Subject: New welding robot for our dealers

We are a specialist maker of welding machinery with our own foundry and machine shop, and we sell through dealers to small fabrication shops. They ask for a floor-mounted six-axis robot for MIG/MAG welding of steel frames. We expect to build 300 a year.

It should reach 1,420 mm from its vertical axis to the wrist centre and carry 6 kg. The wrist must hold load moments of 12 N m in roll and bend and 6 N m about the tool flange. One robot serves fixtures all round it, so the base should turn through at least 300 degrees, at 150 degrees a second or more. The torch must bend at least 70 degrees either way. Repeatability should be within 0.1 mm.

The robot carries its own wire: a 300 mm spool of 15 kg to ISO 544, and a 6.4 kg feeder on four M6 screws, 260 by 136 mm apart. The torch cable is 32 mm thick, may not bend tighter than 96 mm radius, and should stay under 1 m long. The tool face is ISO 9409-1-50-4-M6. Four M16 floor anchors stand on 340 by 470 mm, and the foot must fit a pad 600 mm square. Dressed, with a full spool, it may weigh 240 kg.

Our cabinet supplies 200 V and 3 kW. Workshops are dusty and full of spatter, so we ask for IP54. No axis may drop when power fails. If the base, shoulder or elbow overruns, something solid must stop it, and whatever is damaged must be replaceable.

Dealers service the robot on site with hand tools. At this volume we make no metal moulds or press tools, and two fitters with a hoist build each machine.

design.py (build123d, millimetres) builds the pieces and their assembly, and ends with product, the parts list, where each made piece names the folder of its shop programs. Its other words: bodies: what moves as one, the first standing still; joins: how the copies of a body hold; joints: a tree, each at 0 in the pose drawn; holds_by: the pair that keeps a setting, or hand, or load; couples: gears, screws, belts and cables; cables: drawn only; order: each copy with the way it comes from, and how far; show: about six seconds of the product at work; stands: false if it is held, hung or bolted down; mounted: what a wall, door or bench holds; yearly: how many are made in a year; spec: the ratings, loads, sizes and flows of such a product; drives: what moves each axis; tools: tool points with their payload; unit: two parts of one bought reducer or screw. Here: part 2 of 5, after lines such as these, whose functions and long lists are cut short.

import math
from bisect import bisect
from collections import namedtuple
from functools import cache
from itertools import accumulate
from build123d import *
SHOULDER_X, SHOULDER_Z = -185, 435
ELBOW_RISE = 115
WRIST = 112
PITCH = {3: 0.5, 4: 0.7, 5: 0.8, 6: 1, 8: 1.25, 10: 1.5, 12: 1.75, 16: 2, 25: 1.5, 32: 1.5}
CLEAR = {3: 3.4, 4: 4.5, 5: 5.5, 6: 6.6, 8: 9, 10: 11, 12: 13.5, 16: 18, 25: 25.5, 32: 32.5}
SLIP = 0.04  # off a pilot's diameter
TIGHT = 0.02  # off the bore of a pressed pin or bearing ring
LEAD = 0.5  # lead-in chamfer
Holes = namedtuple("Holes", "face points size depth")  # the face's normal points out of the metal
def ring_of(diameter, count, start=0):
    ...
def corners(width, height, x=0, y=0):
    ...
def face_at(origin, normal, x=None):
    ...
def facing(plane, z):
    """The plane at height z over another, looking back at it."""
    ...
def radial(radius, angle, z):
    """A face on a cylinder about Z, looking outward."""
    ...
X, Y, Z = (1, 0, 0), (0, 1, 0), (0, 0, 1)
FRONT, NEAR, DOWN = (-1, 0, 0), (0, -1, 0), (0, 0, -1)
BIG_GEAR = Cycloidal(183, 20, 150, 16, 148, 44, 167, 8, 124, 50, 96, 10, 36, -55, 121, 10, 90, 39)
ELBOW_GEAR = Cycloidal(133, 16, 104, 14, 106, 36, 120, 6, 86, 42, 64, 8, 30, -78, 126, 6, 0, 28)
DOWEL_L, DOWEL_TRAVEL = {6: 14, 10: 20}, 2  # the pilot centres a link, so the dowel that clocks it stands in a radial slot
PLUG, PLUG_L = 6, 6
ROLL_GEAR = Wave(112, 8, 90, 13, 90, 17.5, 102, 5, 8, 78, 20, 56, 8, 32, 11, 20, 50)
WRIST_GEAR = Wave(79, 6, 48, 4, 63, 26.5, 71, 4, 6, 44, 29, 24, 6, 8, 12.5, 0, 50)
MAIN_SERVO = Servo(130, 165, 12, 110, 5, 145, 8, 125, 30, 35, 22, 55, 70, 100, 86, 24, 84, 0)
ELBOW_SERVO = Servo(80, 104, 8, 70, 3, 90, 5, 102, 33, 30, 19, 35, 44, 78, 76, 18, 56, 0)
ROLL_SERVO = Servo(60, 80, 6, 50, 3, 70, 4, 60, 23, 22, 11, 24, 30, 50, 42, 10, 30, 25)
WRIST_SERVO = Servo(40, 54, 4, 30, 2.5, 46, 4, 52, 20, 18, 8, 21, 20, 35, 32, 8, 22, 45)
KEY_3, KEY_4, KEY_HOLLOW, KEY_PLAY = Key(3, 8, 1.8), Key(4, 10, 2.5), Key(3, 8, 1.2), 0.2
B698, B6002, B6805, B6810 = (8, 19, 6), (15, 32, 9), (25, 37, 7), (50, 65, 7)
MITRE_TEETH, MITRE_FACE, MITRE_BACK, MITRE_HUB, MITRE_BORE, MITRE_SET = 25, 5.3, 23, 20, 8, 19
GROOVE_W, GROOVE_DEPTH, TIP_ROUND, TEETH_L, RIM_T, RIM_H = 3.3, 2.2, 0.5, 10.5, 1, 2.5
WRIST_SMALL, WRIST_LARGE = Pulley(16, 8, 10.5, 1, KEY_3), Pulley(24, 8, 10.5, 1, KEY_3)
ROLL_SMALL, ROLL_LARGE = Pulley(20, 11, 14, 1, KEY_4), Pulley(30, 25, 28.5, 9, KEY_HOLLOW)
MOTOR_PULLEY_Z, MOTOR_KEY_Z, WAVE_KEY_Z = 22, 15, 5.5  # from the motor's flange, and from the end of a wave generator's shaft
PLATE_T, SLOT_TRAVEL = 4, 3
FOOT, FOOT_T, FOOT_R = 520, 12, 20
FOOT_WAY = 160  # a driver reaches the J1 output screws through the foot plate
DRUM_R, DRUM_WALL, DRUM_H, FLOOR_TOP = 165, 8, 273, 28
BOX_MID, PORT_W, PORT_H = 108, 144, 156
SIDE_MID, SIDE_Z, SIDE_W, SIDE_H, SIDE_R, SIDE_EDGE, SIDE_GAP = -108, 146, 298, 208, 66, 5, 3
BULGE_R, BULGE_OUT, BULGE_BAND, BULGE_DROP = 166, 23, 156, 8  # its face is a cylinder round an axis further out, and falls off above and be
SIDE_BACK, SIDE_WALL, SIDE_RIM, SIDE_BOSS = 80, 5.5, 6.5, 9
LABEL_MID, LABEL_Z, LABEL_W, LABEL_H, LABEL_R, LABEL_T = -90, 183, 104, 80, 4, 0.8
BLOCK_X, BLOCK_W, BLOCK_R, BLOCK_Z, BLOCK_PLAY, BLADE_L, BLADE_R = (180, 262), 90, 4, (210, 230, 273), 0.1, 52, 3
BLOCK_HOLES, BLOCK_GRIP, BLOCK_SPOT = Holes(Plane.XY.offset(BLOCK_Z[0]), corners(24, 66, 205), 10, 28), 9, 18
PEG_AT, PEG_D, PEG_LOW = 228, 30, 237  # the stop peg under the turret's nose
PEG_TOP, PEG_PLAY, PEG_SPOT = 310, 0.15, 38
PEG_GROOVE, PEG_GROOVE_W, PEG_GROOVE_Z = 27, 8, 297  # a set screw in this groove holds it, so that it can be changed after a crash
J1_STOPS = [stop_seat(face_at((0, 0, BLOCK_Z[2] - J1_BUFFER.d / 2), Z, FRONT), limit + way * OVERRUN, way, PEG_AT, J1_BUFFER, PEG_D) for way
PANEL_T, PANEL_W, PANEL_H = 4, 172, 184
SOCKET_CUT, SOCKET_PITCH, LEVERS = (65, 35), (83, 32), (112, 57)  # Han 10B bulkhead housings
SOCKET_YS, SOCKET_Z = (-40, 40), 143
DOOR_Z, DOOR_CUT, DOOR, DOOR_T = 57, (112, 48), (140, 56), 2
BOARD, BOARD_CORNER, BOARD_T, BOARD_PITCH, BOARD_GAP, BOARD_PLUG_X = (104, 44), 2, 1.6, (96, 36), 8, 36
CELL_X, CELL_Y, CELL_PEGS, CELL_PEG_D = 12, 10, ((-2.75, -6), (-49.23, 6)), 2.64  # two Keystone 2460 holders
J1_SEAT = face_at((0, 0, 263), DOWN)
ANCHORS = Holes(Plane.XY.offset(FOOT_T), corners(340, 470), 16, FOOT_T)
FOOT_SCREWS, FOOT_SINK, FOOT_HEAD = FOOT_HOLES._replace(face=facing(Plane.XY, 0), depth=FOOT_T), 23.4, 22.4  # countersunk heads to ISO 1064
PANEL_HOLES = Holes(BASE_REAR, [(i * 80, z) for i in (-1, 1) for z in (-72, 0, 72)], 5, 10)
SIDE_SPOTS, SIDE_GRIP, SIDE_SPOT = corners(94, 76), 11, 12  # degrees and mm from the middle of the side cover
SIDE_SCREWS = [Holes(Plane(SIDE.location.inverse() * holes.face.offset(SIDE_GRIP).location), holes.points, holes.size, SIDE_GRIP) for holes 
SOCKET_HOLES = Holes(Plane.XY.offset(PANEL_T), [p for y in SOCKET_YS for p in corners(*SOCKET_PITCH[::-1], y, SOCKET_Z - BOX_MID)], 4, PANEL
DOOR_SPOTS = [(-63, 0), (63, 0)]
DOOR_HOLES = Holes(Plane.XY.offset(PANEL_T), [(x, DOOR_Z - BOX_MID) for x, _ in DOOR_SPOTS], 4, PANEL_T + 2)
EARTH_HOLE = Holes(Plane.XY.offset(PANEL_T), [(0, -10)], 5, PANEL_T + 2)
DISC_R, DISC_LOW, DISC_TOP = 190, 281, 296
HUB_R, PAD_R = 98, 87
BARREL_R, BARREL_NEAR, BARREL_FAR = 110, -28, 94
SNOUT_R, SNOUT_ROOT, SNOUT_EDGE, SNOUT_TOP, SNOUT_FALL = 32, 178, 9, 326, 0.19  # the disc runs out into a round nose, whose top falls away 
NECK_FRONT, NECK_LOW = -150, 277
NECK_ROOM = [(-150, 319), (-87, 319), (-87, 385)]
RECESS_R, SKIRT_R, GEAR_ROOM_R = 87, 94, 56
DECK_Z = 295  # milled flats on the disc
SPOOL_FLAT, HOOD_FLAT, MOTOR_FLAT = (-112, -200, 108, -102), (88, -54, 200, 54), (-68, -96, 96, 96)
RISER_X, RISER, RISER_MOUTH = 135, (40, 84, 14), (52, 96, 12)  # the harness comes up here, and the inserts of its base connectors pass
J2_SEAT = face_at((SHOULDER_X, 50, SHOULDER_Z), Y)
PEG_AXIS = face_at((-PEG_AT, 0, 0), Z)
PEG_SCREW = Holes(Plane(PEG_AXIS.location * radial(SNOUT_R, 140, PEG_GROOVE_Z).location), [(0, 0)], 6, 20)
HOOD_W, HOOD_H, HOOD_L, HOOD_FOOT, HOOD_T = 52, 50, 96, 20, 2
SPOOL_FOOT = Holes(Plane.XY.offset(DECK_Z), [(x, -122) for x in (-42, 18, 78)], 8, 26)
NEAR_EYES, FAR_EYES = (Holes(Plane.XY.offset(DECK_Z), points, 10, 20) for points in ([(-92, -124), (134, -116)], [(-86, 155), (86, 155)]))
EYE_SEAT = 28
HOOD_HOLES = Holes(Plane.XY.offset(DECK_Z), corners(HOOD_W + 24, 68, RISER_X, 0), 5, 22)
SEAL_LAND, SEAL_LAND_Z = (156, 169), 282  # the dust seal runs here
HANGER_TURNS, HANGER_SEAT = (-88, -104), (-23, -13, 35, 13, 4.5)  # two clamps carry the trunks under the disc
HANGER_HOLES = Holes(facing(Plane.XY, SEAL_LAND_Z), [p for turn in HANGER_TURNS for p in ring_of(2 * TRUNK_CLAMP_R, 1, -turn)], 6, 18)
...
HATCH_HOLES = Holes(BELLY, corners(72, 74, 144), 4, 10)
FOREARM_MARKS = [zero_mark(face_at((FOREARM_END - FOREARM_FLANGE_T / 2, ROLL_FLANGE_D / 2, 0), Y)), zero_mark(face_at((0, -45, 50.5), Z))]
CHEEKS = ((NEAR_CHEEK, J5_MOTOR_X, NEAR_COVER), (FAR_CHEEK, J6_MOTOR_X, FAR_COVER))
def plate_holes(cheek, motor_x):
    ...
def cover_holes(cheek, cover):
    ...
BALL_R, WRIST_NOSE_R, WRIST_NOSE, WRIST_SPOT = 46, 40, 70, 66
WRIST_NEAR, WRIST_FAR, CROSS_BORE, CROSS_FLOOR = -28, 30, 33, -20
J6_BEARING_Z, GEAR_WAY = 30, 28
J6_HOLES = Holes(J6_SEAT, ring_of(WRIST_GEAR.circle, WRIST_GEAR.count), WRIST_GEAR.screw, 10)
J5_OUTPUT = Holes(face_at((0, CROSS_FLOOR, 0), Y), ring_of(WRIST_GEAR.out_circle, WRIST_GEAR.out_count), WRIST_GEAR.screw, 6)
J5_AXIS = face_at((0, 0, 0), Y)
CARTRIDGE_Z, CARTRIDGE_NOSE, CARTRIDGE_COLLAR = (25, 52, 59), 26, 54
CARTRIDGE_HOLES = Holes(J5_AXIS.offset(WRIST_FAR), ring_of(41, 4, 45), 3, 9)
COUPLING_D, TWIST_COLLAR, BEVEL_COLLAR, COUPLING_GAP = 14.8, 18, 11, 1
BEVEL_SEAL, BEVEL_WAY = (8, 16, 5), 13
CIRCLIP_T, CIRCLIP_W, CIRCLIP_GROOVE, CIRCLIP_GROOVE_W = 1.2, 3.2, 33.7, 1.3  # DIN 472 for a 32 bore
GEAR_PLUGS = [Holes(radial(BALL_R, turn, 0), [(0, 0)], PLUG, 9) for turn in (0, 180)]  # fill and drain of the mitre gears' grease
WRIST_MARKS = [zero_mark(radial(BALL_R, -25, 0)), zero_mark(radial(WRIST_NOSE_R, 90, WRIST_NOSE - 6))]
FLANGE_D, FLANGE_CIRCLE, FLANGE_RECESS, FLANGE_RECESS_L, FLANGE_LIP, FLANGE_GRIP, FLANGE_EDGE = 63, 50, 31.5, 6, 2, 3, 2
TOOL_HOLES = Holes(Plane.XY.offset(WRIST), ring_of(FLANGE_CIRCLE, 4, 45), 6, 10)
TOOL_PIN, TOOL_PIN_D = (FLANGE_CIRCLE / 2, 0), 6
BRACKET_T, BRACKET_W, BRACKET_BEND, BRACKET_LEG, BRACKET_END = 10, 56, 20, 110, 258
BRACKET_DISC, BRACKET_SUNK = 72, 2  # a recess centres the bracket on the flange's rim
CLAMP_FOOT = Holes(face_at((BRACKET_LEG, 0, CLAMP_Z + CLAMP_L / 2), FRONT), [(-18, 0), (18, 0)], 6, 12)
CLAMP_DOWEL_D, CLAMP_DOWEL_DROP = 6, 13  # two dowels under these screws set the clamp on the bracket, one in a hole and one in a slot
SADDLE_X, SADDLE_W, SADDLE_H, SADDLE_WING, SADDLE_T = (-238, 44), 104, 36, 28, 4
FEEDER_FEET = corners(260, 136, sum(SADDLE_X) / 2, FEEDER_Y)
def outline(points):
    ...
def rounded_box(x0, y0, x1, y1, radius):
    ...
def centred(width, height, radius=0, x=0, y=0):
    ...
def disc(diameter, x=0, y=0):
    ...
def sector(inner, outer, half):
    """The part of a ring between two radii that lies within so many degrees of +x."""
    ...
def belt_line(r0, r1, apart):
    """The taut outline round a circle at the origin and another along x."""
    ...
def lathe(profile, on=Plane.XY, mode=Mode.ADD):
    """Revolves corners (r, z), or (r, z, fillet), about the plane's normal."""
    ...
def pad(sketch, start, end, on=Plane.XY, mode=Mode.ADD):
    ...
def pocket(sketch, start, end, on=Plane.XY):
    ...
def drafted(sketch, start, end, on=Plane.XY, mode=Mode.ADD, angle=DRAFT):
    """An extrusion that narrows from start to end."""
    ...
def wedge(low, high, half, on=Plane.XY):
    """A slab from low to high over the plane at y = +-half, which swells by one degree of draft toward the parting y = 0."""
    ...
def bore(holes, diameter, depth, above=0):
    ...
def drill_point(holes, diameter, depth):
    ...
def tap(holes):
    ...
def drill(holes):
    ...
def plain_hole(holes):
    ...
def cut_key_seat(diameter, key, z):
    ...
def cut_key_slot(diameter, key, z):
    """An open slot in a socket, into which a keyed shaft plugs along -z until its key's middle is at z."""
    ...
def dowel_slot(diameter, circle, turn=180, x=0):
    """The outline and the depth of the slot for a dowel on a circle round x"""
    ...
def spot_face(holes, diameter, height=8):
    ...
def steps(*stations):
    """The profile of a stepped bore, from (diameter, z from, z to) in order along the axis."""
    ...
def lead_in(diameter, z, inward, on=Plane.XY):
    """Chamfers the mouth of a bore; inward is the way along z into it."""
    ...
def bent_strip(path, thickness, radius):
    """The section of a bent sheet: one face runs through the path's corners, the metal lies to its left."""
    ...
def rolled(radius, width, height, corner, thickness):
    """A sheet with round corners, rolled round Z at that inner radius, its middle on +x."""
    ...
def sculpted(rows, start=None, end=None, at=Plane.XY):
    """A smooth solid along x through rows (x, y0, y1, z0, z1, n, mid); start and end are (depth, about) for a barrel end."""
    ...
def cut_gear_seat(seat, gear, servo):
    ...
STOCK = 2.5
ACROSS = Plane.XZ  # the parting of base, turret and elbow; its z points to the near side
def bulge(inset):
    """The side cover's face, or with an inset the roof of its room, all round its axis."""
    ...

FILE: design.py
@cache
def base_cover_body():
    with BuildPart() as part:
        drafted(centred(SIDE_W, SIDE_H, SIDE_R), SIDE_BACK, BULGE_OUT + BULGE_R + 5)
        add(bulge(0), mode=Mode.INTERSECT)
        fillet([edge for edge in part.edges() if edge.bounding_box().min.Z > SIDE_BACK + 1 and edge.length < SIDE_W - SIDE_R], SIDE_EDGE)
    return part.part


@cache
def base_cover_core():
    """The drum that the cover lies on, the room inside its rim and screw bosses, and the print."""
    room, top = centred(SIDE_W - 2 * SIDE_RIM, SIDE_H - 2 * SIDE_RIM, SIDE_R - SIDE_RIM), BULGE_OUT + BULGE_R
    with BuildPart() as part:
        drafted(room, SIDE_BACK, top)
        add(bulge(SIDE_WALL), mode=Mode.INTERSECT)
        for holes in SIDE_SCREWS:
            x, y, _ = holes.face.offset(-SIDE_GRIP).origin
            drafted(belt_line(SIDE_BOSS + 2, SIDE_BOSS + 2, 30).rotate(Axis.Z, 180 * (x < 0)).translate((x, y)), top, SIDE_BACK - 1, mode=Mode.SUBTRACT)
        pad(disc(2 * DRUM_R) & rounded_box(-DRUM_R, SIDE_BACK, DRUM_R, DRUM_R + 1, 0), -SIDE_H, SIDE_H, Plane.XZ)
        drafted(centred(SIDE_W, SIDE_H, SIDE_R), SIDE_BACK, top + 5, mode=Mode.INTERSECT)
        drafted(room, SIDE_BACK, SIDE_BACK - 25, angle=5)
    return part.part


def make_base_cover():
    with BuildPart() as part:
        add(base_cover_body())
        add(base_cover_core(), mode=Mode.SUBTRACT)
        for holes in SIDE_SCREWS:
            drill(holes)
            spot_face(holes, SIDE_SPOT)
    return part.part


def shoulder_outline():
    """The shoulder barrel on its neck, seen along J2."""
    centre, foot = Vector(SHOULDER_X, SHOULDER_Z), Vector(NECK_FRONT, NECK_LOW)
    touch = centre + (foot - centre).normalized().rotate(Axis.Z, -math.degrees(math.acos(BARREL_R / (foot - centre).length))) * BARREL_R
    rear, heel = centre + Vector(BARREL_R, 0), Vector(SHOULDER_X + BARREL_R, NECK_LOW)
    return Face(Wire([Edge.make_line(foot, heel), Edge.make_line(heel, rear), Edge.make_three_point_arc(rear, centre + Vector(0, BARREL_R), touch), Edge.make_line(touch, foot)]))


def snout():
    """The nose of the turret's disc."""
    reach = 2 * DISC_R
    low = SNOUT_TOP - SNOUT_FALL * reach
    with BuildPart() as part:
        pad(belt_line(SNOUT_ROOT, SNOUT_R, PEG_AT).rotate(Axis.Z, 180), low - 20, SNOUT_TOP)
        lathe([(0, low - 30), (reach, low - 30), (reach, low), (10, SNOUT_TOP - SNOUT_FALL * 10), (0, SNOUT_TOP - SNOUT_FALL * 10)], face_at((SHOULDER_X, 0, 0), Z), Mode.INTERSECT)
        fillet(part.faces().filter_by(GeomType.CONE).edges().filter_by(lambda edge: edge.geom_type not in (GeomType.LINE, GeomType.CIRCLE)), SNOUT_EDGE)
        add(wedge(DISC_LOW, SNOUT_TOP, DISC_R + 1), mode=Mode.INTERSECT)
    return part.part


@cache
def turret_body():
    seat, top = J1_SEAT.origin.Z, J1_SEAT.origin.Z - BIG_GEAR.motor_z
    motor, nose = J2_SEAT.origin.Y + BIG_GEAR.motor_z, snout()
    with BuildPart() as part:
        for end in (BARREL_NEAR, BARREL_FAR):
            drafted(shoulder_outline(), 0, -end, ACROSS)
        for end in (BARREL_NEAR, BARREL_FAR):
            fillet(part.faces().filter_by(Axis.Y).filter_by_position(Axis.Y, end - 1, end + 1).edges(), 6)
        for radius, low, high in ((DISC_R, DISC_LOW, DISC_TOP), (HUB_R, seat - 2, DISC_TOP - 5), (PAD_R, DISC_LOW + 5, top + 2)):
            with BuildPart():
                lathe([(0, low - 6), (radius - 7.5, low - 6), (radius, low + 1.5), (radius, high - 1.5), (radius - 7.5, high + 6), (0, high + 6)])
                add(wedge(low, high, radius + 1), mode=Mode.INTERSECT)
        add(nose)
        on_j2 = J2_SEAT.offset(-J2_SEAT.origin.Y)
        lathe([(0, BARREL_NEAR - 1), (RECESS_R + 1.5, BARREL_NEAR - 1), (RECESS_R, motor - STOCK), (0, motor - STOCK)], on_j2, Mode.SUBTRACT)
        floor, pilot = -BIG_GEAR.pilot_l, BIG_GEAR.pilot / 2 - STOCK
        lathe([(0, floor - 20), (GEAR_ROOM_R, floor - 20, 5), (GEAR_ROOM_R + 1, floor), (pilot - 1, floor), (pilot, STOCK), (SKIRT_R, STOCK), (SKIRT_R + 1.5, 46), (0, 46)], J2_SEAT, Mode.SUBTRACT)
    return part.part


@cache
def turret_cores():
    """The gear room of J1, and the hollow of the neck"""
    floor, pilot = -BIG_GEAR.pilot_l, BIG_GEAR.pilot / 2 - STOCK
    with BuildPart() as part:
        lathe([(0, -90), (18, -90), (18, floor - 20), (GEAR_ROOM_R, floor - 20, 5), (GEAR_ROOM_R + 1, floor), (pilot, floor), (pilot, 40), (0, 40)], J1_SEAT)
    with BuildPart() as neck:
        hollow = outline(NECK_ROOM)
        drafted(hollow.fillet_2d(9, hollow.vertices()), -BARREL_FAR, -BARREL_NEAR - 14, ACROSS, angle=0.6)
        drafted(hollow.fillet_2d(9, hollow.vertices()), -BARREL_FAR, -BARREL_FAR - 45, ACROSS, angle=3)
        fillet(neck.faces().sort_by(Axis.Y)[0].edges(), 4)
    return part.part, neck.part


def make_turret():
    with BuildPart() as part:
        add(turret_body())
        add(turret_cores(), mode=Mode.SUBTRACT)
        pocket(disc(2 * HUB_R + 4), 0, 10, J1_SEAT)
        pocket(rounded_box(*MOTOR_FLAT, 10), BIG_GEAR.motor_z - 8, BIG_GEAR.motor_z, J1_SEAT)
        pocket(disc(2 * SKIRT_R - 1), 0, STOCK + 1, J2_SEAT)
        pocket(disc(2 * RECESS_R - 2), BIG_GEAR.motor_z - STOCK - 1, BIG_GEAR.motor_z, J2_SEAT)
        for seat in (J1_SEAT, J2_SEAT):
            cut_gear_seat(seat, BIG_GEAR, MAIN_SERVO)
        for flat in (SPOOL_FLAT, HOOD_FLAT):
            pocket(rounded_box(*flat, 6), DECK_Z, DECK_Z + 15)
        pocket(centred(*RISER, RISER_X), DISC_LOW - 8, DECK_Z)
        pocket(centred(*RISER_MOUTH, RISER_X), NECK_LOW - 5, SEAL_LAND_Z)
        pocket(disc(2 * SEAL_LAND[1]) - disc(2 * SEAL_LAND[0]), NECK_LOW - 5, SEAL_LAND_Z)
        for turn in HANGER_TURNS:
            pocket(rounded_box(*HANGER_SEAT), 0, 8, hanger(turn))
        lathe(steps((PEG_SPOT, PEG_LOW, DISC_LOW - 1), (PEG_D, DISC_LOW - 1, PEG_TOP)), PEG_AXIS, Mode.SUBTRACT)
        lead_in(PEG_D, DISC_LOW - 1, 1, PEG_AXIS)
        tap(PEG_SCREW)
        for holes in (NEAR_EYES, FAR_EYES):
            spot_face(holes, EYE_SEAT)
        for holes in (SPOOL_FOOT, NEAR_EYES, FAR_EYES, HOOD_HOLES, HANGER_HOLES):
            tap(holes)
        for holes in TURRET_MARKS:
            plain_hole(holes)
    return part.part


@cache
def upper_arm_body():
    with BuildPart() as part:
        add(sculpted(ARM_ROWS, start=(ARM_ROWS[0][2], "z"), end=(ARM_ROWS[-1][2], "z")))
        for lug in map(stop_lug, (J2_HUB, J3_HUB)):
            loft([lug.on.offset(z) * sector(lug.inner - stock, lug.outer + stock, lug.half + stock) for z, stock in ((ARM_SEAT + 4, STOCK), (lug.tip - 2, STOCK - 0.7))], ruled=True)
    return part.part


@cache
def upper_arm_core():
    with BuildPart() as part:
        add(sculpted(ARM_ROOM, start=(ARM_ROOM[0][2], "z"), end=(ARM_ROOM[-1][2], "z")))
        for hub in (J2_HUB, J3_HUB):
            lathe([(0, ARM_MID + 5), (hub.opening / 2, ARM_MID + 5), (hub.opening / 2, 172), (hub.opening / 2 - 2, 210), (0, 210)], face_at((hub.x, 0, 0), Z))
        drafted(centred(PORT_SEAT[0] + 30, PORT_SEAT[1] + 30), -2, PORT_WALL, facing(PORT, 0), Mode.SUBTRACT, 45)
    return part.part


def make_upper_arm():
    with BuildPart() as part:
        add(upper_arm_body())
        add(upper_arm_core(), mode=Mode.SUBTRACT)
        for hub in (J2_HUB, J3_HUB):
            axis, lug = face_at((hub.x, 0, 0), Z), stop_lug(hub)
            pocket(disc(2 * hub.flat), lug.tip - 5, lug.tip, lug.on)
            pocket(disc(2 * hub.flat) - sector(lug.inner, lug.outer, lug.half), lug.tip, ARM_FACE, lug.on)
            lathe(steps((hub.gear.out, ARM_FACE, ARM_SEAT), (HUB_RELIEF, ARM_SEAT, HUB_RELIEF_Z)), axis, Mode.SUBTRACT)
            lead_in(hub.gear.out, ARM_FACE, 1, axis)
            pocket(disc(hub.cap + 2), hub.cap_z, 180, axis)
            drill(hub_holes(hub))
            pocket(disc(hub.ring[1] + 2) - disc(hub.ring[0] - 2), 0, 8, hub_holes(hub).face)
            slot, depth = dowel_slot(hub.gear.dowel, hub.gear.out_circle, x=hub.x)
            pocket(slot, ARM_SEAT, ARM_SEAT + depth)
            tap(cap_holes(hub))
        pocket(centred(*PORT_SEAT), 0, 12, PORT)
        pocket(centred(*PORT_WAY), -PORT_WALL - 4, 0, PORT)
        spot_face(ARM_BOND, BOND_SEAT)
        for holes in (PORT_HOLES, ARM_DRAINS, ARM_BOND):
            tap(holes)
        for holes in ARM_MARKS:
            plain_hole(holes)
    return part.part


@cache
def elbow_body():
    with BuildPart() as part:
        on_j3 = J3_SEAT.offset(-J3_SEAT.origin.Y)
        motor = J3_SEAT.origin.Y + ELBOW_GEAR.motor_z - STOCK
        add(sculpted(ELBOW_ROWS, at=ACROSS) & wedge(ELBOW_FRONT - 1.7, ELBOW_REAR + 1.7, 110, Plane.YZ))
        add(sculpted(KNUCKLE_ROWS, start=(KNUCKLE_R, "z"), at=face_at((0, 0, 0), NEAR, Z)))
        drafted(disc(2 * KNUCKLE_DRUM), 30, KNUCKLE_FAR, on_j3)
        drafted(disc(OUTLET_BOSS), -12, STOCK, ELBOW_OUTLET.face, angle=3)
        drafted(centred(*SIGN_SEAT), 5, 0, ELBOW_SIGN, Mode.SUBTRACT, 3)
        lathe([(0, motor - 90), (KNUCKLE_RECESS + 3.5, motor - 90), (KNUCKLE_RECESS + 1, motor), (0, motor)], on_j3, Mode.SUBTRACT)
    return part.part


@cache
def elbow_cores():
    """The room of the J4 drive, and the gear room of J3"""
    y0, z0, y1, z1 = BELT_ROOM
    with BuildPart() as room:
        add(sculpted(ELBOW_ROOM, at=ACROSS))
        lathe(steps((J4_CORED, -24, STOCK), (J4_RECESS - 2 * STOCK, STOCK, 50)), J4_SEAT)
        pad(centred(ROLL_WINDOW - 5, ROLL_WINDOW - 5, WINDOW_R, *ROLL_MOTOR_AT), -BULKHEAD_T - 2, 5, BULKHEAD)
        pad(rounded_box(y0 + 2, z0 + 2, y1 - 2, z1 - 2, BELT_ROOM_R), 2, 60, BULKHEAD)
    pilot = ELBOW_GEAR.pilot / 2 - STOCK
    with BuildPart() as gear_room:
        lathe([(0, -60), (pilot, -60, 6), (pilot, STOCK), (KNUCKLE_SKIRT, STOCK), (KNUCKLE_SKIRT, 37), (KNUCKLE_SKIRT - 1, 70), (0, 70)], J3_SEAT)
    return room.part, gear_room.part


def make_elbow_housing():
    roll_axis = BULKHEAD.shift_origin(BULKHEAD.from_local_coords((0, ELBOW_RISE)))
    with BuildPart() as part:
        add(elbow_body())
        add(elbow_cores(), mode=Mode.SUBTRACT)
        pocket(disc(2 * KNUCKLE_SKIRT - 1), 0, STOCK + 1, J3_SEAT)
        pocket(disc(2 * KNUCKLE_RECESS), ELBOW_GEAR.motor_z - 10, ELBOW_GEAR.motor_z, J3_SEAT)
        cut_gear_seat(J3_SEAT, ELBOW_GEAR, ELBOW_SERVO)
        drill_point(grease_holes(J3_SEAT, ELBOW_GEAR, ELBOW_SERVO), 5, ELBOW_GEAR.grease_way)
        front = J4_SEAT.origin.X - ELBOW_FRONT
        lathe(steps((ROLL_GEAR.pilot, -J4_PILOT_L, 0), (J4_RECESS, 0, front), (150, front, front + 5)), J4_SEAT, Mode.SUBTRACT)
        lead_in(ROLL_GEAR.pilot, 0, -1, J4_SEAT)
        pocket(rounded_box(-120, REAR_EDGE, 85, 200, 0), 0, 5, REAR_HOLES.face)
        pocket(rounded_box(*BELT_ROOM, BELT_ROOM_R), 0, 30, BULKHEAD)
        pocket(centred(ROLL_WINDOW, ROLL_WINDOW, WINDOW_R, *ROLL_MOTOR_AT), -BULKHEAD_T - 1, 0, BULKHEAD)
        pocket(disc(LEAD_HOLE_D, *LEAD_HOLE_AT), -BULKHEAD_T - 1, 0, BULKHEAD)
        lathe(steps((J4_WAY, -BULKHEAD_T - 1, -B6805[2]), (B6805[1] - TIGHT, -B6805[2], 0)), roll_axis, Mode.SUBTRACT)
        lead_in(B6805[1], 0, -1, roll_axis)
        pocket(centred(500, 300), ELBOW_TOP, ELBOW_TOP + 10)
        spot_face(ELBOW_OUTLET, OUTLET_BOSS)
        for holes in (J4_HOLES, ROLL_PLATE_HOLES, RETAINER_HOLES, REAR_HOLES, FEEDER_PAD, ELBOW_OUTLET, PULLEY_ACCESS):
            tap(holes)
        for holes in ELBOW_MARKS:
            plain_hole(holes)
    return part.part


ROLL_AXIS = face_at((0, 0, 0), X)


@cache
def forearm_body():
    rim, back = ROLL_FLANGE_D / 2 + FOREARM_STOCK, FOREARM_END - FOREARM_FLANGE_T - FOREARM_STOCK
    with BuildPart() as part:
        add(sculpted(FOREARM_ROWS, start=(NOSE_R, "y")))
        with BuildPart(mode=Mode.PRIVATE) as flanks:
            for way in (1, -1):
                drafted(rounded_box(-90, -CHEEK_OUT - FOREARM_STOCK - 0.7, 500, CHEEK_OUT + FOREARM_STOCK + 0.7, 0), 0, way * 60)
        add(flanks.part, mode=Mode.INTERSECT)
        for way in (1, -1):
            drafted(rounded_box(-90, STOCK - CHEEK_IN, FORK_ROOT - STOCK, CHEEK_IN - STOCK, FORK_R - 1), 0, way * 60, mode=Mode.SUBTRACT, angle=-1)
        lathe([(0, back - 18), (42, back - 18), (FOREARM_NECK - 0.5, back - 3), (FOREARM_NECK + 3, back - 0.5), (rim, back + 0.5), (rim, FOREARM_END + FOREARM_STOCK - 0.5), (0, FOREARM_END + FOREARM_STOCK + 2.5)], ROLL_AXIS)
    return part.part


@cache
def forearm_core():
    with BuildPart() as part:
        add(sculpted(FOREARM_ROOM))
        for cheek, motor_x, _ in CHEEKS:
            pad(centred(MOTOR_WINDOW[0] - 4, MOTOR_WINDOW[1] - 4, 5.5, motor_x), -14, 25, cheek)
        x0, y0, x1, y1, corner = HATCH_OPENING
        drafted(rounded_box(x0 + 2, y0 + 2, x1 - 2, y1 - 2, corner), -14, 25, BELLY)
    return part.part

def make_forearm():
    back, rim = FOREARM_END - FOREARM_FLANGE_T, ROLL_FLANGE_D / 2
    with BuildPart() as part:
        add(forearm_body())
        add(forearm_core(), mode=Mode.SUBTRACT)
        pocket(rounded_box(*FORK), -60, 60)
        spigot = FOREARM_END - ROLL_SPIGOT_L - 1
        lathe([(0, spigot), (ROLL_SPIGOT / 2, spigot), (ROLL_SPIGOT / 2, FOREARM_END), (rim, FOREARM_END), (rim, back), (FOREARM_NECK, back), (FOREARM_NECK, back - FOREARM_GROOVE),
               (80, back - FOREARM_GROOVE), (80, FOREARM_END + 10), (0, FOREARM_END + 10)], ROLL_AXIS, Mode.SUBTRACT)
        lead_in(ROLL_SPIGOT, FOREARM_END, -1, ROLL_AXIS)
        drill(FOREARM_HOLES)
        plain_hole(FOREARM_DOWEL)
        pocket(rounded_box(*HATCH_FLAT), 0, 8, BELLY)
        pocket(rounded_box(*HATCH_OPENING), -14, 0, BELLY)
        tap(HATCH_HOLES)
        for holes in FOREARM_MARKS:
            plain_hole(holes)
        for cheek, motor_x, cover in CHEEKS:
            pocket(rounded_box(-80, -70, 300, 70, 0), 0, 10, cheek)
            pocket(centred(*MOTOR_WINDOW, 5.5, motor_x), -10.5, 0, cheek)
            tap(plate_holes(cheek, motor_x))
            tap(cover_holes(cheek, cover))
        lathe(steps((WRIST_GEAR.flange + 1, 0, WRIST_GEAR.flange_t), (WRIST_GEAR.case, WRIST_GEAR.flange_t, 16)), J5_SEAT, Mode.SUBTRACT)
        lead_in(WRIST_GEAR.case, WRIST_GEAR.flange_t, 1, J5_SEAT)
        tap(J5_HOLES)
        lathe(steps((WRIST_GEAR.case, -12, -B6810[2]), (B6810[1] - TIGHT, -B6810[2], 0)), FAR_CHEEK, Mode.SUBTRACT)
        lead_in(B6810[1], 0, -1, FAR_CHEEK)
    return part.part


def cover_outline(cover, inset=0):
    r, end = COVER_R - inset, cover.end - inset
    sketch = Face(Wire([Edge.make_three_point_arc((0, r), (-r, 0), (0, -r)), *Wire.make_polygon([(0, -r, 0), (end, -r, 0), (end, r, 0), (0, r, 0)], close=False).edges()]))
    return sketch.fillet_2d(COVER_CORNER - inset, sketch.vertices().group_by(Axis.X)[-1])


def cover_body(cover):
    """A forearm side cover as moulded, with stock on its rim."""
    with BuildPart() as part:
        drafted(cover_outline(cover), -FOREARM_STOCK, COVER_H, angle=COVER_DRAFT)
        chamfer(part.edges().group_by(Axis.Z)[-1], COVER_EDGE)
    return part.part


def cover_core(cover):
    with BuildPart() as part:
        drafted(cover_outline(cover, COVER_WALL + 0.5), -FOREARM_STOCK, COVER_H - COVER_WALL, angle=COVER_DRAFT)
        fillet(part.edges().group_by(Axis.Z)[-1], COVER_EDGE)
        for x, y in cover.screws:
            drafted(belt_line(COVER_BOSS, COVER_BOSS, 20).rotate(Axis.Z, math.copysign(90, y)).translate((x, y)), COVER_H, -FOREARM_STOCK - 1, mode=Mode.SUBTRACT, angle=2)
        drafted(cover_outline(cover, COVER_WALL + 0.5), -FOREARM_STOCK, -FOREARM_STOCK - 12, angle=5)
    return part.part


def cover_screws(cover):
    return Holes(Plane.XY.offset(COVER_GRIP), cover.screws, 4, COVER_GRIP)


def side_cover(cover):
    with BuildPart() as part:
        add(cover_body(cover))
        add(cover_core(cover), mode=Mode.SUBTRACT)
        pocket(centred(600, 200), -5, 0)
        drill(cover_screws(cover))
        spot_face(cover_screws(cover), COVER_SPOT, COVER_H)
    return part.part


def make_j5_belt_cover():
    return side_cover(NEAR_COVER)


def make_j6_belt_cover():
    return side_cover(FAR_COVER)


def box_outline(inset=0):
    u0, v0, u1, v1 = BOX_PLAN
    sketch = rounded_box(u0 + inset, v0 + inset, u1 - inset, v1 - inset, 0)
    for end, radius in zip((0, -1), BOX_CORNERS):
        sketch = sketch.fillet_2d(radius - inset, sketch.vertices().group_by(Axis.X)[end])
    return sketch


def junction_body():
    """The elbow's junction box as moulded, with stock on its flange and under the connector."""
    with BuildPart() as part:
        drafted(box_outline(), 0, BOX_DEPTH + BOX_STOCK, angle=BOX_DRAFT)
        drafted(rounded_box(*REAR_COVER, REAR_COVER_R), -BOX_STOCK, BOX_FLANGE, angle=BOX_DRAFT)
    return part.part


def junction_core():
    with BuildPart() as part:
        drafted(box_outline(BOX_WALL), -BOX_STOCK, BOX_DEPTH - BOX_FLOOR, angle=BOX_DRAFT)
        fillet(part.edges().group_by(Axis.Z)[-1], 2.5)
        drafted(box_outline(BOX_WALL), -BOX_STOCK, -BOX_STOCK - 12, angle=5)
    return part.part


BOX_SCREWS = Holes(Plane.XY.offset(BOX_FLANGE), REAR_HOLES.points, 4, BOX_FLANGE)
REAR_SOCKET_HOLES = Holes(Plane.XY.offset(BOX_DEPTH), corners(*SOCKET_PITCH, *REAR_SOCKET), 4, BOX_FLOOR + 2)


def make_junction_box():
    with BuildPart() as part:
        add(junction_body())
        add(junction_core(), mode=Mode.SUBTRACT)
        pocket(centred(600, 600), -5, 0)
        pocket(centred(600, 600), BOX_DEPTH, BOX_DEPTH + 5)
        pocket(centred(*SOCKET_CUT, 3, *REAR_SOCKET), BOX_DEPTH - BOX_FLOOR - 1, BOX_DEPTH)
        drill(BOX_SCREWS)
        tap(REAR_SOCKET_HOLES)
    return part.part


# ================================================================ sheet pieces
def plate_with(thickness, sketch, cut_outs, tapped=()):
    with BuildPart() as part:
        pad(sketch, 0, thickness)
        extrude(list(cut_outs), thickness, dir=Z, mode=Mode.SUBTRACT)
        for holes in tapped:
            tap(holes)
    return part.part


def clear_holes(points, size):
    return [disc(CLEAR[size], *p) for p in points]


def foot_blank():
    return centred(FOOT, FOOT, FOOT_R), [disc(FOOT_WAY), *clear_holes(ANCHORS.points, ANCHORS.size)]


def make_foot_plate():
    with BuildPart() as part:
        add(plate_with(FOOT_T, *foot_blank()))
        chamfer(part.faces().sort_by(Axis.Z)[-1].outer_wire().edges(), LEAD)
        drill(FOOT_SCREWS)
        for p in FOOT_SCREWS.points:
            lathe([(0, 0), (FOOT_SINK / 2, 0), (0, -FOOT_SINK / 2)], Plane(FOOT_SCREWS.face.location * Pos(*p)), Mode.SUBTRACT)
    return part.part


def make_rating_plate():
    with BuildPart() as part:
        add(rolled(BULGE_R, LABEL_W, LABEL_H, LABEL_R, LABEL_T))
    return part.part


def panel_blank():
    return centred(PANEL_W, PANEL_H, 6), [*(centred(*SOCKET_CUT[::-1], 3, y, SOCKET_Z - BOX_MID) for y in SOCKET_YS), centred(*DOOR_CUT, 3, 0, DOOR_Z - BOX_MID), *clear_holes(PANEL_HOLES.points, 5)]


def make_connector_panel():
    return plate_with(PANEL_T, *panel_blank(), (SOCKET_HOLES, DOOR_HOLES, EARTH_HOLE))


STANDOFF_D = 4.2
STANDOFF_HOLES = Holes(Plane.XY.offset(DOOR_T), corners(*BOARD_PITCH), 3, DOOR_T)


def door_blank():
    return centred(*DOOR, 6), clear_holes(DOOR_SPOTS, 4)


def make_battery_door():
    with BuildPart() as part:
        add(plate_with(DOOR_T, *door_blank()))
        bore(STANDOFF_HOLES, STANDOFF_D, DOOR_T)
    return part.part


def make_battery_board():
    return plate_with(BOARD_T, centred(*BOARD, BOARD_CORNER), [*(disc(3.2, *p) for p in corners(*BOARD_PITCH)),
                                                               *(disc(CELL_PEG_D, CELL_X + u, y + v) for y in (CELL_Y, -CELL_Y) for u, v in CELL_PEGS)])


HOOD_PATH = [(way * x, z) for way, run in ((-1, 1), (1, -1)) for x, z in [(HOOD_W / 2 + HOOD_FOOT, 0), (HOOD_W / 2, 0), (HOOD_W / 2, HOOD_H)][::run]]
HOOD_FEET = Holes(Plane.XY.offset(HOOD_T), [(x - RISER_X, y) for x, y in HOOD_HOLES.points], 5, HOOD_T)
HOOD_ROOF = Plane.XY.offset(HOOD_H + HOOD_T)


def gland_slot():
    """Open to one end of the hood, so that the gland stays on the harness."""
    return belt_line(CLEAR[HOOD_GLAND.size] / 2, CLEAR[HOOD_GLAND.size] / 2, HOOD_L).rotate(Axis.Z, -90)


def make_harness_hood():
    with BuildPart() as part:
        pad(bent_strip(HOOD_PATH, HOOD_T, HOOD_T), -HOOD_L / 2, HOOD_L / 2, Plane.XZ)
        drill(HOOD_FEET)
        pocket(gland_slot(), -HOOD_T, 0, HOOD_ROOF)
    return part.part


MAST_KNEE = DECK_Z + MAST_T + MAST_BEND
MAST_FOOT_HOLES = SPOOL_FOOT._replace(face=SPOOL_FOOT.face.offset(MAST_T), depth=MAST_T)
MAST_HEAD_HOLES = Holes(SPOOL.offset(-SPACER_L), SPINDLE_SCREWS, 8, MAST_T)


def mast_outline(low):
    """The upright of the spool bracket seen along y, from the height low."""
    head = Vector(SPOOL.origin.X, SPOOL.origin.Z)
    front, heel, rear = (Vector(*p) for p in MAST_EDGES)
    touch = lambda p, way: head + (p - head).normalized().rotate(Axis.Z, way * math.degrees(math.acos(MAST_HEAD / (p - head).length))) * MAST_HEAD
    shin = Vector(MAST_X[0], heel.Y)
    run = Wire.make_polygon([touch(front, -1), front, shin, (MAST_X[0], low, 0), (MAST_X[1], low, 0), heel, rear, touch(rear, 1)], close=False)
    sketch = Face(Wire([*run.edges(), Edge.make_three_point_arc(touch(rear, 1), head + (head - heel).normalized() * MAST_HEAD, touch(front, -1))]))
    return sketch.fillet_2d(30, [sketch.vertices().sort_by_distance(p)[0] for p in (front, shin, heel, rear)])


def make_spool_bracket():
    with BuildPart() as part:
        pad(bent_strip([(MAST_Y - MAST_T, MAST_KNEE + 5), (MAST_Y - MAST_T, DECK_Z), (MAST_FOOT, DECK_Z)], MAST_T, MAST_BEND), *MAST_X, Plane.YZ)
        pad(mast_outline(MAST_KNEE + 5), -MAST_Y, MAST_T - MAST_Y, Plane.XZ)
        drill(MAST_FOOT_HOLES)
        drill(MAST_HEAD_HOLES)
    return part.part


def back_outline():
    return (belt_line(SHELL_R + 2, TIP_R + 2, TIP_AT) + rounded_box(100, -EAR_W / 2, EAR_OUT, EAR_W / 2, 10).rotate(Axis.Z, EAR_TURN)).face()


FLANK_TURN = math.acos((SHELL_R - TIP_R) / TIP_AT)
# Two screw heads inside the cover's tip keep it from turning
LOCATORS = [(TIP_AT + LOCATOR_R * math.cos(FLANK_TURN), way * LOCATOR_R * math.sin(FLANK_TURN)) for way in (1, -1)]


def back_blank():
    return back_outline(), clear_holes(SPINDLE_SCREWS, 8) + clear_holes([*LOCATORS, (TIP_AT, 0)], 6)


def make_spool_back():
    return plate_with(BACK_T, *back_blank())


def shell_flank(turn, along, z):
    """A face on the wall of the spool cover, whose normal lies at that angle."""
    a, lean = math.radians(turn), math.radians(SHELL_DRAFT)
    out, side = Vector(math.cos(a), math.sin(a), 0), Vector(math.sin(a), -math.cos(a), 0)
    return Plane(out * (SHELL_R - z * math.tan(lean)) + side * along + Vector(0, 0, z), x_dir=side, z_dir=out * math.cos(lean) + Vector(0, 0, math.sin(lean)))


OUTLET = shell_flank(math.degrees(FLANK_TURN), OUTLET_ALONG, OUTLET_Z)
VENTS, VENT_XS = shell_flank(VENT_TURN, 0, VENT_Z), (-VENT_STEP, 0, VENT_STEP)
OUTLET_HOLE, KNOB_CLEARANCE = Holes(OUTLET, [(0, 0)], OUTLET_D + 0.5, SHELL_T + 4), Holes(Plane.XY.offset(SHELL_H), [(0, 0), (TIP_AT, 0)], 6, SHELL_T)


def shell_form(inset, start=0):
    with BuildPart() as part:
        grow = -inset - start * math.tan(math.radians(SHELL_DRAFT))
        drafted(belt_line(SHELL_R + grow, TIP_R + grow, TIP_AT), start, SHELL_H - inset, angle=SHELL_DRAFT)
        fillet(part.edges().group_by(Axis.Z)[-1], SHELL_EDGE - inset)
    return part.part


def make_spool_cover():
    with BuildPart() as part:
        add(shell_form(0))
        add(shell_form(SHELL_T), mode=Mode.SUBTRACT)
        for x in VENT_XS:
            pocket(centred(VENT_W, VENT_L, VENT_R, x), -8, 2, VENTS)
        bore(OUTLET_HOLE, OUTLET_HOLE.size, OUTLET_HOLE.depth, above=1)
        drill(KNOB_CLEARANCE)
    return part.part


def cap_blank(hub):
    return disc(hub.cap), clear_holes(cap_holes(hub).points, 5) + clear_holes([(0, 0)] * (hub is J2_HUB), HOOD_GLAND.size)


def make_shoulder_cap():
    return plate_with(CAP_T, *cap_blank(J2_HUB))


def make_elbow_cap():
    return plate_with(CAP_T, *cap_blank(J3_HUB))


PORT_THREAD = Holes(Plane.XY.offset(PORT_T), [PORT_GLAND], ELBOW_GLAND.size, PORT_T + 3)
PORT_SCREWS = PORT_HOLES._replace(face=PORT_THREAD.face, depth=PORT_T)


def make_harness_plate():
    with BuildPart() as part:
        pad(centred(*PORT_PLATE), 0, PORT_T)
        drill(PORT_SCREWS)
        tap(PORT_THREAD)
    return part.part


def ring_blank(hub):
    return disc(hub.ring[1]), [disc(hub.ring[0]), *clear_holes(hub_holes(hub).points, hub.gear.out_screw)]


def make_shoulder_clamp_ring():
    return plate_with(CLAMP_RING_T, *ring_blank(J2_HUB))


def make_elbow_clamp_ring():
    return plate_with(CLAMP_RING_T, *ring_blank(J3_HUB))


def pair(at, pitch):
    return [(at[0], at[1] + way * pitch / 2) for way in (-1, 1)]


REAR_FIXINGS, HATCH_FIXINGS = pair(LEAD_CLAMP_AT, LEAD_CLAMP_PITCH) + pair(COUPLINGS_AT, COUPLINGS_PITCH), pair((HATCH_CLAMP_X, 0), LEAD_CLAMP_PITCH)


def rear_blank():
    return rounded_box(*REAR_COVER, REAR_COVER_R), [disc(TUBE_D + TUBE_PLAY, 0, ELBOW_RISE), disc(LEAD_HOLE_D, *LEAD_HOLE_AT), *clear_holes(REAR_HOLES.points, 4), *clear_holes(REAR_FIXINGS, 3)]


def make_elbow_cover():
    return plate_with(REAR_COVER_T, *rear_blank(), [COVER_BOND])


def hatch_blank():
    return rounded_box(*HATCH), clear_holes(HATCH_HOLES.points, 4) + clear_holes(HATCH_FIXINGS, 3)


def make_forearm_hatch():
    return plate_with(HATCH_T, *hatch_blank())


def motor_plate_cut_outs(servo, slots):
    """The motor's pilot, and the slots by which the belt is tensioned."""
    return [disc(servo.pilot + 0.2), *(belt_line(CLEAR[4] / 2, CLEAR[4] / 2, SLOT_TRAVEL).translate((x - SLOT_TRAVEL / 2, y)) for x, y in slots)]


def motor_plate_holes(servo):
    return Holes(Plane.XY.offset(PLATE_T), ring_of(servo.circle, 4, 45), servo.screw, PLATE_T + 2)


def roll_plate_blank():
    return centred(*ROLL_PLATE, ROLL_PLATE_R), motor_plate_cut_outs(ROLL_SERVO, ROLL_SLOTS)


def wrist_plate_blank():
    return centred(*WRIST_PLATE, 4), motor_plate_cut_outs(WRIST_SERVO, WRIST_SLOTS)


def make_roll_motor_plate():
    return plate_with(PLATE_T, *roll_plate_blank(), [motor_plate_holes(ROLL_SERVO)])


def make_wrist_motor_plate():
    return plate_with(PLATE_T, *wrist_plate_blank(), [motor_plate_holes(WRIST_SERVO)])


SADDLE_PATH = [(FEEDER_Y + way * y, z) for way, run in ((-1, 1), (1, -1)) for y, z in [(SADDLE_W / 2 + SADDLE_WING, SADDLE_H), (SADDLE_W / 2, SADDLE_H), (SADDLE_W / 2, 0)][::run]]
SADDLE_HOLES = Holes(Plane.XY.offset(SADDLE_H + SADDLE_T), FEEDER_FEET, 6, SADDLE_T)
SADDLE_FLOOR = Holes(Plane.XY.offset(SADDLE_T), FEEDER_PAD.points, 8, SADDLE_T)


def make_feeder_bracket():
    with BuildPart() as part:
        pad(bent_strip(SADDLE_PATH, SADDLE_T, SADDLE_T), *SADDLE_X, Plane.YZ)
        drill(SADDLE_FLOOR)
        drill(SADDLE_HOLES)
    return part.part


BRACKET_Z = WRIST - BRACKET_SUNK
BRACKET_PATH = [(0, BRACKET_Z), (BRACKET_LEG, BRACKET_Z), (BRACKET_LEG, BRACKET_END)]
CLAMP_DOWELS = Holes(CLAMP_FOOT.face, [(u, CLAMP_DOWEL_DROP) for u, _ in CLAMP_FOOT.points], CLAMP_DOWEL_D, DOWEL_L[CLAMP_DOWEL_D] / 2 + 1)
BRACKET_HUB, BRACKET_FOOT, BRACKET_DOWELS = (holes._replace(face=holes.face.offset(t), depth=t) for holes, t in ((TOOL_HOLES, BRACKET_T - BRACKET_SUNK), (CLAMP_FOOT, BRACKET_T), (CLAMP_DOWELS, BRACKET_T)))
BRACKET_SLOT, _ = dowel_slot(TOOL_PIN_D, FLANGE_CIRCLE, 0)


def make_torch_bracket():
    with BuildPart() as part:
        pad(bent_strip(BRACKET_PATH, BRACKET_T, BRACKET_BEND), -BRACKET_W / 2, BRACKET_W / 2, Plane.XZ)
        pad(disc(BRACKET_DISC), BRACKET_Z, BRACKET_Z + BRACKET_T)
        pocket(disc(FLANGE_D), BRACKET_Z, WRIST)
        lead_in(FLANGE_D, BRACKET_Z, 1)
        drill(BRACKET_HUB)
        pocket(BRACKET_SLOT, WRIST, BRACKET_Z + BRACKET_T)
        drill(BRACKET_FOOT)
        bore(BRACKET_DOWELS, CLAMP_DOWEL_D - TIGHT, BRACKET_T)
    return part.part


# ================================================================ turned, milled and plastic pieces; profiles are corners (r, z)
def set_screw_hole(radius, z, size, bore_d):
    return Holes(radial(radius, 0, z), [(0, 0)], size, radius - bore_d / 2 + 1.5)


def tube_profile(bore_d, outside_d, start, end, edge=LEAD):
    r, R = bore_d / 2, outside_d / 2
    return [(r, start), (R - edge, start), (R, start + edge), (R, end - edge), (R - edge, end), (r, end)]


BLOCK_SCREWS = Holes(BLOCK_HOLES.face.offset(BLOCK_GRIP), BLOCK_HOLES.points, BLOCK_HOLES.size, BLOCK_GRIP)


def block_outline():
    return rounded_box(BLOCK_X[0], (BLOCK_PLAY - BLOCK_W) / 2, BLOCK_X[1], (BLOCK_W - BLOCK_PLAY) / 2, BLOCK_R)


def blade_outline():
    """The wedge between the seats of both J1 buffers."""
    sketch = outline([(p.X, p.Y) for seat, way in zip(J1_STOPS, (1, -1)) for p in (seat.face.from_local_coords((way * end * BLADE_L / 2, 0)) for end in (-1, 1))])
    return sketch.fillet_2d(BLADE_R, sketch.vertices())


def make_j1_stop_block():
    floor, shoulder, top = BLOCK_Z
    with BuildPart() as part:
        pad(block_outline(), floor, shoulder)
        chamfer(part.edges().group_by(Axis.Z)[0], LEAD)
        pad(blade_outline(), shoulder, top)
        fillet(part.faces().filter_by(Axis.Z).sort_by(Axis.Z)[1].inner_wires()[0].edges(), BLADE_R)
        drill(BLOCK_SCREWS)
        spot_face(BLOCK_SCREWS, BLOCK_SPOT, shoulder - floor - BLOCK_GRIP)
        for seat in J1_STOPS:
            tap(seat)
    return part.part


PEG_R = (PEG_D - PEG_PLAY) / 2
PEG = [(0, PEG_LOW), (PEG_R - 2, PEG_LOW), (PEG_R, PEG_LOW + 2), (PEG_R, PEG_TOP - 2), (PEG_R - LEAD, PEG_TOP), (0, PEG_TOP)]
PEG_PULL = Holes(facing(Plane.XY, PEG_LOW), [(0, 0)], 6, 15)  # for the puller, when a crash has bent it; drilled on through, it vents the bore


def make_j1_stop_peg():
    with BuildPart() as part:
        lathe(PEG)
        pocket(disc(PEG_D) - disc(PEG_GROOVE), PEG_GROOVE_Z - PEG_GROOVE_W / 2, PEG_GROOVE_Z + PEG_GROOVE_W / 2)
        tap(PEG_PULL)
        bore(PEG_PULL, PEG_PULL.size - PITCH[PEG_PULL.size], PEG_TOP - PEG_LOW)
    return part.part


def segment_band(hub, half):
    return sector((hub.gear.circle - hub.stop.width) / 2, (hub.gear.circle + hub.stop.width) / 2, half)


def segment_sole(hub):
    return segment_band(hub, tail_turn(hub.stop) + TAIL_END)


def segment_outline(hub):
    sketch = segment_band(hub, hub.stop.reach)
    for seat in segment_seats(hub):
        sketch -= outline([(p.X, p.Y) for p in (seat.face.from_local_coords((u, 0, v)) for u, v in corners(40, 40, 0, 20))])
    return sketch.face()


def stop_segment(hub):
    with BuildPart() as part:
        pad(segment_sole(hub), hub.gear.flange_t, hub.gear.flange_t + hub.stop.tail)
        pad(segment_outline(hub), hub.gear.flange_t + hub.stop.tail, hub.gear.flange_t + hub.stop.height)
        drill(tail_screws(hub))
        drill(segment_screws(hub))
        spot_face(segment_screws(hub), hub.stop.spot, hub.stop.height)
        for seat in segment_seats(hub):
            tap(seat)
    return part.part


def make_j2_stop_segment():
    return stop_segment(J2_HUB)


def make_j3_stop_segment():
    return stop_segment(J3_HUB)


SPACER, SPACER_HOLES = tube_profile(0, SPINDLE_D, 0, SPACER_L), Holes(Plane.XY.offset(SPACER_L), SPINDLE_SCREWS, 8, SPACER_L)


def make_spool_spacer():
    with BuildPart() as part:
        lathe(SPACER)
        drill(SPACER_HOLES)
    return part.part


SPINDLE_END = BACK_T + RIM_GAP + SHELL_H - SHELL_T
POST = tube_profile(0, POST_D, BACK_T, SPINDLE_END)
POST_HOLES = [Holes(face, [(0, 0)], 6, 14) for face in (facing(Plane.XY, BACK_T), Plane.XY.offset(SPINDLE_END))]


def make_cover_post():
    with BuildPart() as part:
        lathe(POST)
        for holes in POST_HOLES:
            tap(holes)
    return part.part


# Both input shafts plug onto their wave generators' keys, with a gap at mouth and floor; their own bearings locate them.
SOCKET_MOUTH, SOCKET_FLOOR = -ROLL_GEAR.pilot_l - COUPLING_GAP, -ROLL_GEAR.pilot_l - ROLL_GEAR.shaft_l - COUPLING_GAP
ROLL_SHOULDER = J4_SEAT.origin.X - BULKHEAD.origin.X + B6805[2]
ROLL_TAIL = ROLL_SHOULDER - B6805[2] - ROLL_LARGE.boss_l - RIM_T - TEETH_L
ROLL_JOURNAL, ROLL_KEY_Z, ROLL_SLOT_Z = B6805[0] - SLIP / 2, ROLL_TAIL + TEETH_L / 2, SOCKET_FLOOR + COUPLING_GAP + WAVE_KEY_Z
ROLL_SHAFT = [(ROLL_GEAR.bore / 2, ROLL_TAIL), (ROLL_JOURNAL / 2 - LEAD, ROLL_TAIL), (ROLL_JOURNAL / 2, ROLL_TAIL + LEAD), (ROLL_JOURNAL / 2, ROLL_SHOULDER), (ROLL_SHAFT_D / 2, ROLL_SHOULDER),
              (ROLL_SHAFT_D / 2, SOCKET_FLOOR - 12), (ROLL_SOCKET_D / 2, SOCKET_FLOOR - 4), (ROLL_SOCKET_D / 2, SOCKET_MOUTH), (ROLL_GEAR.shaft / 2 + LEAD, SOCKET_MOUTH), (ROLL_GEAR.shaft / 2, SOCKET_MOUTH - LEAD),
              (ROLL_GEAR.shaft / 2, SOCKET_FLOOR), (ROLL_GEAR.bore / 2, SOCKET_FLOOR)]


def make_roll_drive_shaft():
    with BuildPart() as part:
        lathe(ROLL_SHAFT)
        cut_key_seat(B6805[0], KEY_HOLLOW, ROLL_KEY_Z)
        cut_key_slot(ROLL_GEAR.shaft, KEY_3, ROLL_SLOT_Z)
    return part.part


GUARD_FACE, GUARD_BACK, GUARD_TAIL = -ROLL_GEAR.pilot_l - GUARD_PLAY / 4, GUARD_PLAY / 4 - J4_PILOT_L, ROLL_SHOULDER + GUARD_GAP
GUARD_RIM, GUARD_BELL = (ROLL_GEAR.pilot - GUARD_PLAY) / 2, ROLL_SOCKET_D / 2 + GUARD_GAP
GUARD_BORE = [(GUARD_BELL + 0.4, GUARD_FACE), (GUARD_BELL, SOCKET_FLOOR - 4), (ROLL_SHAFT_D / 2 + 2 * GUARD_GAP, SOCKET_FLOOR - 16), ((J4_WAY - GUARD_PLAY) / 2 - GUARD_WALL, GUARD_TAIL)]


def make_shaft_guard():
    """Stands still round the J4 drive shaft and keeps the leads off it: the reducer shuts in its flange, and its tail lies in the bulkhead"""
    with BuildPart() as part:
        lathe([*GUARD_BORE, *((r + GUARD_WALL, z) for r, z in GUARD_BORE[:0:-1]), (GUARD_BORE[0][0] + GUARD_WALL, GUARD_BACK, 1), (GUARD_RIM, GUARD_BACK), (GUARD_RIM, GUARD_FACE)])
    return part.part


def make_lead_tube():
    """Leads the wires of J3 and J4 past the belt; its shoulders lie between the bulkhead and the cover"""
    floor, spigot, bore_r = BULKHEAD.origin.X - ELBOW_REAR, (LEAD_HOLE_D - GUARD_PLAY) / 2, LEAD_TUBE_BORE / 2
    low, high = floor + GUARD_PLAY / 2, -GUARD_PLAY / 2
    with BuildPart() as part:
        lathe([(bore_r, floor - BULKHEAD_T, 1), (spigot, floor - BULKHEAD_T, LEAD), (spigot, low), (LEAD_TUBE_D / 2, low), (LEAD_TUBE_D / 2, high), (spigot, high), (spigot, REAR_COVER_T, LEAD), (bore_r, REAR_COVER_T, 1)])
    return part.part


ROLL_TIP = ROLL_FLANGE_Z[1] + ROLL_SPIGOT_L
ROLL_FLANGE = [(TUBE_SEAT / 2, ROLL_GEAR.out_z), (ROLL_GEAR.out / 2, ROLL_GEAR.out_z), (ROLL_GEAR.out / 2, ROLL_FLANGE_Z[0] + LEAD), (ROLL_GEAR.out / 2 + LEAD, ROLL_FLANGE_Z[0]),
               (ROLL_FLANGE_D / 2, ROLL_FLANGE_Z[0]), (ROLL_FLANGE_D / 2, ROLL_FLANGE_Z[1] - 1), (ROLL_FLANGE_D / 2 - 1, ROLL_FLANGE_Z[1]), ((ROLL_SPIGOT - SLIP) / 2, ROLL_FLANGE_Z[1]),
               ((ROLL_SPIGOT - SLIP) / 2, ROLL_TIP - LEAD), (ROLL_SPIGOT / 2 - LEAD, ROLL_TIP), (TUBE_SEAT / 2 + LEAD, ROLL_TIP), (TUBE_SEAT / 2, ROLL_TIP - LEAD)]
J4_OUTPUT = Holes(Plane.XY.offset(ROLL_TIP), ring_of(ROLL_GEAR.out_circle, ROLL_GEAR.out_count), ROLL_GEAR.screw, ROLL_TIP - ROLL_GEAR.out_z)
ROLL_FLANGE_HOLES = Holes(Plane.XY.offset(ROLL_FLANGE_Z[1]), FOREARM_CIRCLE, 5, 17.5)
ROLL_SLOT, ROLL_SLOT_DEPTH = dowel_slot(FOREARM_PIN_D, FOREARM_PIN_CIRCLE, FOREARM_PIN_TURN)

def make_roll_flange():
    with BuildPart() as part:
        lathe(ROLL_FLANGE)
        drill(J4_OUTPUT)
        tap(ROLL_FLANGE_HOLES)
        pocket(ROLL_SLOT, -ROLL_SLOT_DEPTH, 0, ROLL_FLANGE_HOLES.face)
    return part.part


TUBE_SPIGOT = (TUBE_SEAT + TUBE_GRIP) / 2
CABLE_TUBE = [*tube_profile(TUBE_BORE, TUBE_D, ROLL_GEAR.out_z - TUBE_L, 0)[:3], (TUBE_D / 2, ROLL_GEAR.out_z), (TUBE_SPIGOT, ROLL_GEAR.out_z), *tube_profile(TUBE_BORE, 2 * TUBE_SPIGOT, 0, ROLL_TIP)[3:]]


def make_cable_tube():
    with BuildPart() as part:
        lathe(CABLE_TUBE)
    return part.part


CIRCLIP_Z, SEAT_MOUTH = J6_BEARING_Z + B6002[2], J6_BEARING_Z + B6002[2] + 4
WRIST_BORES = [(GEAR_WAY, 0, J6_BEARING_Z), (B6002[1] - TIGHT / 2, J6_BEARING_Z, SEAT_MOUTH), (B6002[1] + 2, SEAT_MOUTH, WRIST_NOSE - 5), (WRIST_GEAR.pilot, WRIST_NOSE - 5, WRIST_NOSE)]
BALL_TOP = math.sqrt(BALL_R**2 - WRIST_NOSE_R**2)


@cache
def wrist_casting():
    """Ball and nose as moulded, with stock on the nose's face and in both side recesses."""
    with BuildPart() as part:
        Sphere(BALL_R, arc_size2=math.degrees(math.asin(BALL_TOP / BALL_R)), align=None)
        pad(disc(2 * WRIST_NOSE_R), BALL_TOP, WRIST_NOSE + 5)
        add(wedge(-2 * BALL_R, WRIST_NOSE + FOREARM_STOCK, BALL_R + 1), mode=Mode.INTERSECT)
        for way, floor in ((-1, WRIST_NEAR), (1, WRIST_FAR)):
            drafted(disc(WRIST_SPOT - 3), way * (BALL_R + 1), floor + way * STOCK, J5_AXIS, Mode.SUBTRACT, 3)
    return part.part


def wrist_core():
    """The way of the twist shaft and the cross bore, each with its print"""
    with BuildPart() as part:
        pad(disc(GEAR_WAY - 2 * STOCK), 0, WRIST_NOSE + 30)
        drafted(disc(CROSS_BORE - 4), 0, BALL_R + 15, J5_AXIS)
        drafted(disc(CROSS_BORE - 4), 0, CROSS_FLOOR + STOCK, J5_AXIS)
    return part.part


def make_wrist_body():
    with BuildPart() as part:
        add(wrist_casting())
        pocket(disc(2 * BALL_R), WRIST_NOSE, WRIST_NOSE + 5)
        lathe(steps(*WRIST_BORES), mode=Mode.SUBTRACT)
        lead_in(WRIST_GEAR.pilot, WRIST_NOSE, -1)
        lead_in(B6002[1], SEAT_MOUTH, -1)
        pocket(disc(CIRCLIP_GROOVE), CIRCLIP_Z, CIRCLIP_Z + CIRCLIP_GROOVE_W)
        output = J5_SEAT.origin.Y + WRIST_GEAR.out_z
        lathe(steps((WRIST_SPOT, -50, WRIST_NEAR), (WRIST_GEAR.out, WRIST_NEAR, output)), J5_AXIS, Mode.SUBTRACT)
        lathe(steps((CROSS_BORE, CROSS_FLOOR, WRIST_FAR), (WRIST_SPOT, WRIST_FAR, 50)), J5_AXIS, Mode.SUBTRACT)
        lead_in(WRIST_GEAR.out, WRIST_NEAR, 1, J5_AXIS)
        lead_in(CROSS_BORE, WRIST_FAR, -1, J5_AXIS)
        drill(J5_OUTPUT)
        tap(J6_HOLES)
        tap(CARTRIDGE_HOLES)
        for holes in GEAR_PLUGS:
            tap(holes)
            bore(holes, PLUG - PITCH[PLUG], BALL_R - CROSS_BORE / 2 + 1)
        for holes in WRIST_MARKS:
            plain_hole(holes)
    return part.part


BEVEL_SEAL_Z = CARTRIDGE_Z[2] - B698[2] - BEVEL_SEAL[2] - 0.5


def cartridge_profile():
    (inner, top, nose), spigot, seat, width = CARTRIDGE_Z, (CROSS_BORE - SLIP) / 2, (B698[1] - TIGHT / 2) / 2, B698[2]
    shoulder, journal = CHEEK_OUT - B6810[2], (B6810[0] - SLIP / 2) / 2
    return [(seat + 0.3, inner), (spigot - LEAD, inner), (spigot, inner + LEAD), (spigot, WRIST_FAR), (CARTRIDGE_COLLAR / 2, WRIST_FAR), (CARTRIDGE_COLLAR / 2, shoulder), (journal, shoulder),
            (journal, top - LEAD), (journal - LEAD, top), (CARTRIDGE_NOSE / 2, top), (CARTRIDGE_NOSE / 2, nose), (seat + 0.3, nose), (seat, nose - 0.3), (seat, nose - width),
            (BEVEL_SEAL[1] / 2 + 0.3, nose - width), (BEVEL_SEAL[1] / 2, nose - width - 0.3), (BEVEL_SEAL[1] / 2, BEVEL_SEAL_Z), (BEVEL_WAY / 2, BEVEL_SEAL_Z), (BEVEL_WAY / 2, inner + width), (seat, inner + width), (seat, inner + 0.3)]


CARTRIDGE_SCREWS = Holes(Plane.XY.offset(CARTRIDGE_Z[1]), CARTRIDGE_HOLES.points, 3, CARTRIDGE_Z[1] - WRIST_FAR)


def make_bevel_cartridge():
    with BuildPart() as part:
        lathe(cartridge_profile())
        drill(CARTRIDGE_SCREWS)
    return part.part


MITRE_TIP, CENTRE_DEPTH, GEAR_SEAT_R, PULLEY_SEAT_R = 10, 2.5, (MITRE_BORE - SLIP / 2) / 2, (WRIST_SMALL.bore - SLIP) / 2
BEVEL_END = CARTRIDGE_Z[2] + WRIST_SMALL.boss_l + RIM_T + TEETH_L
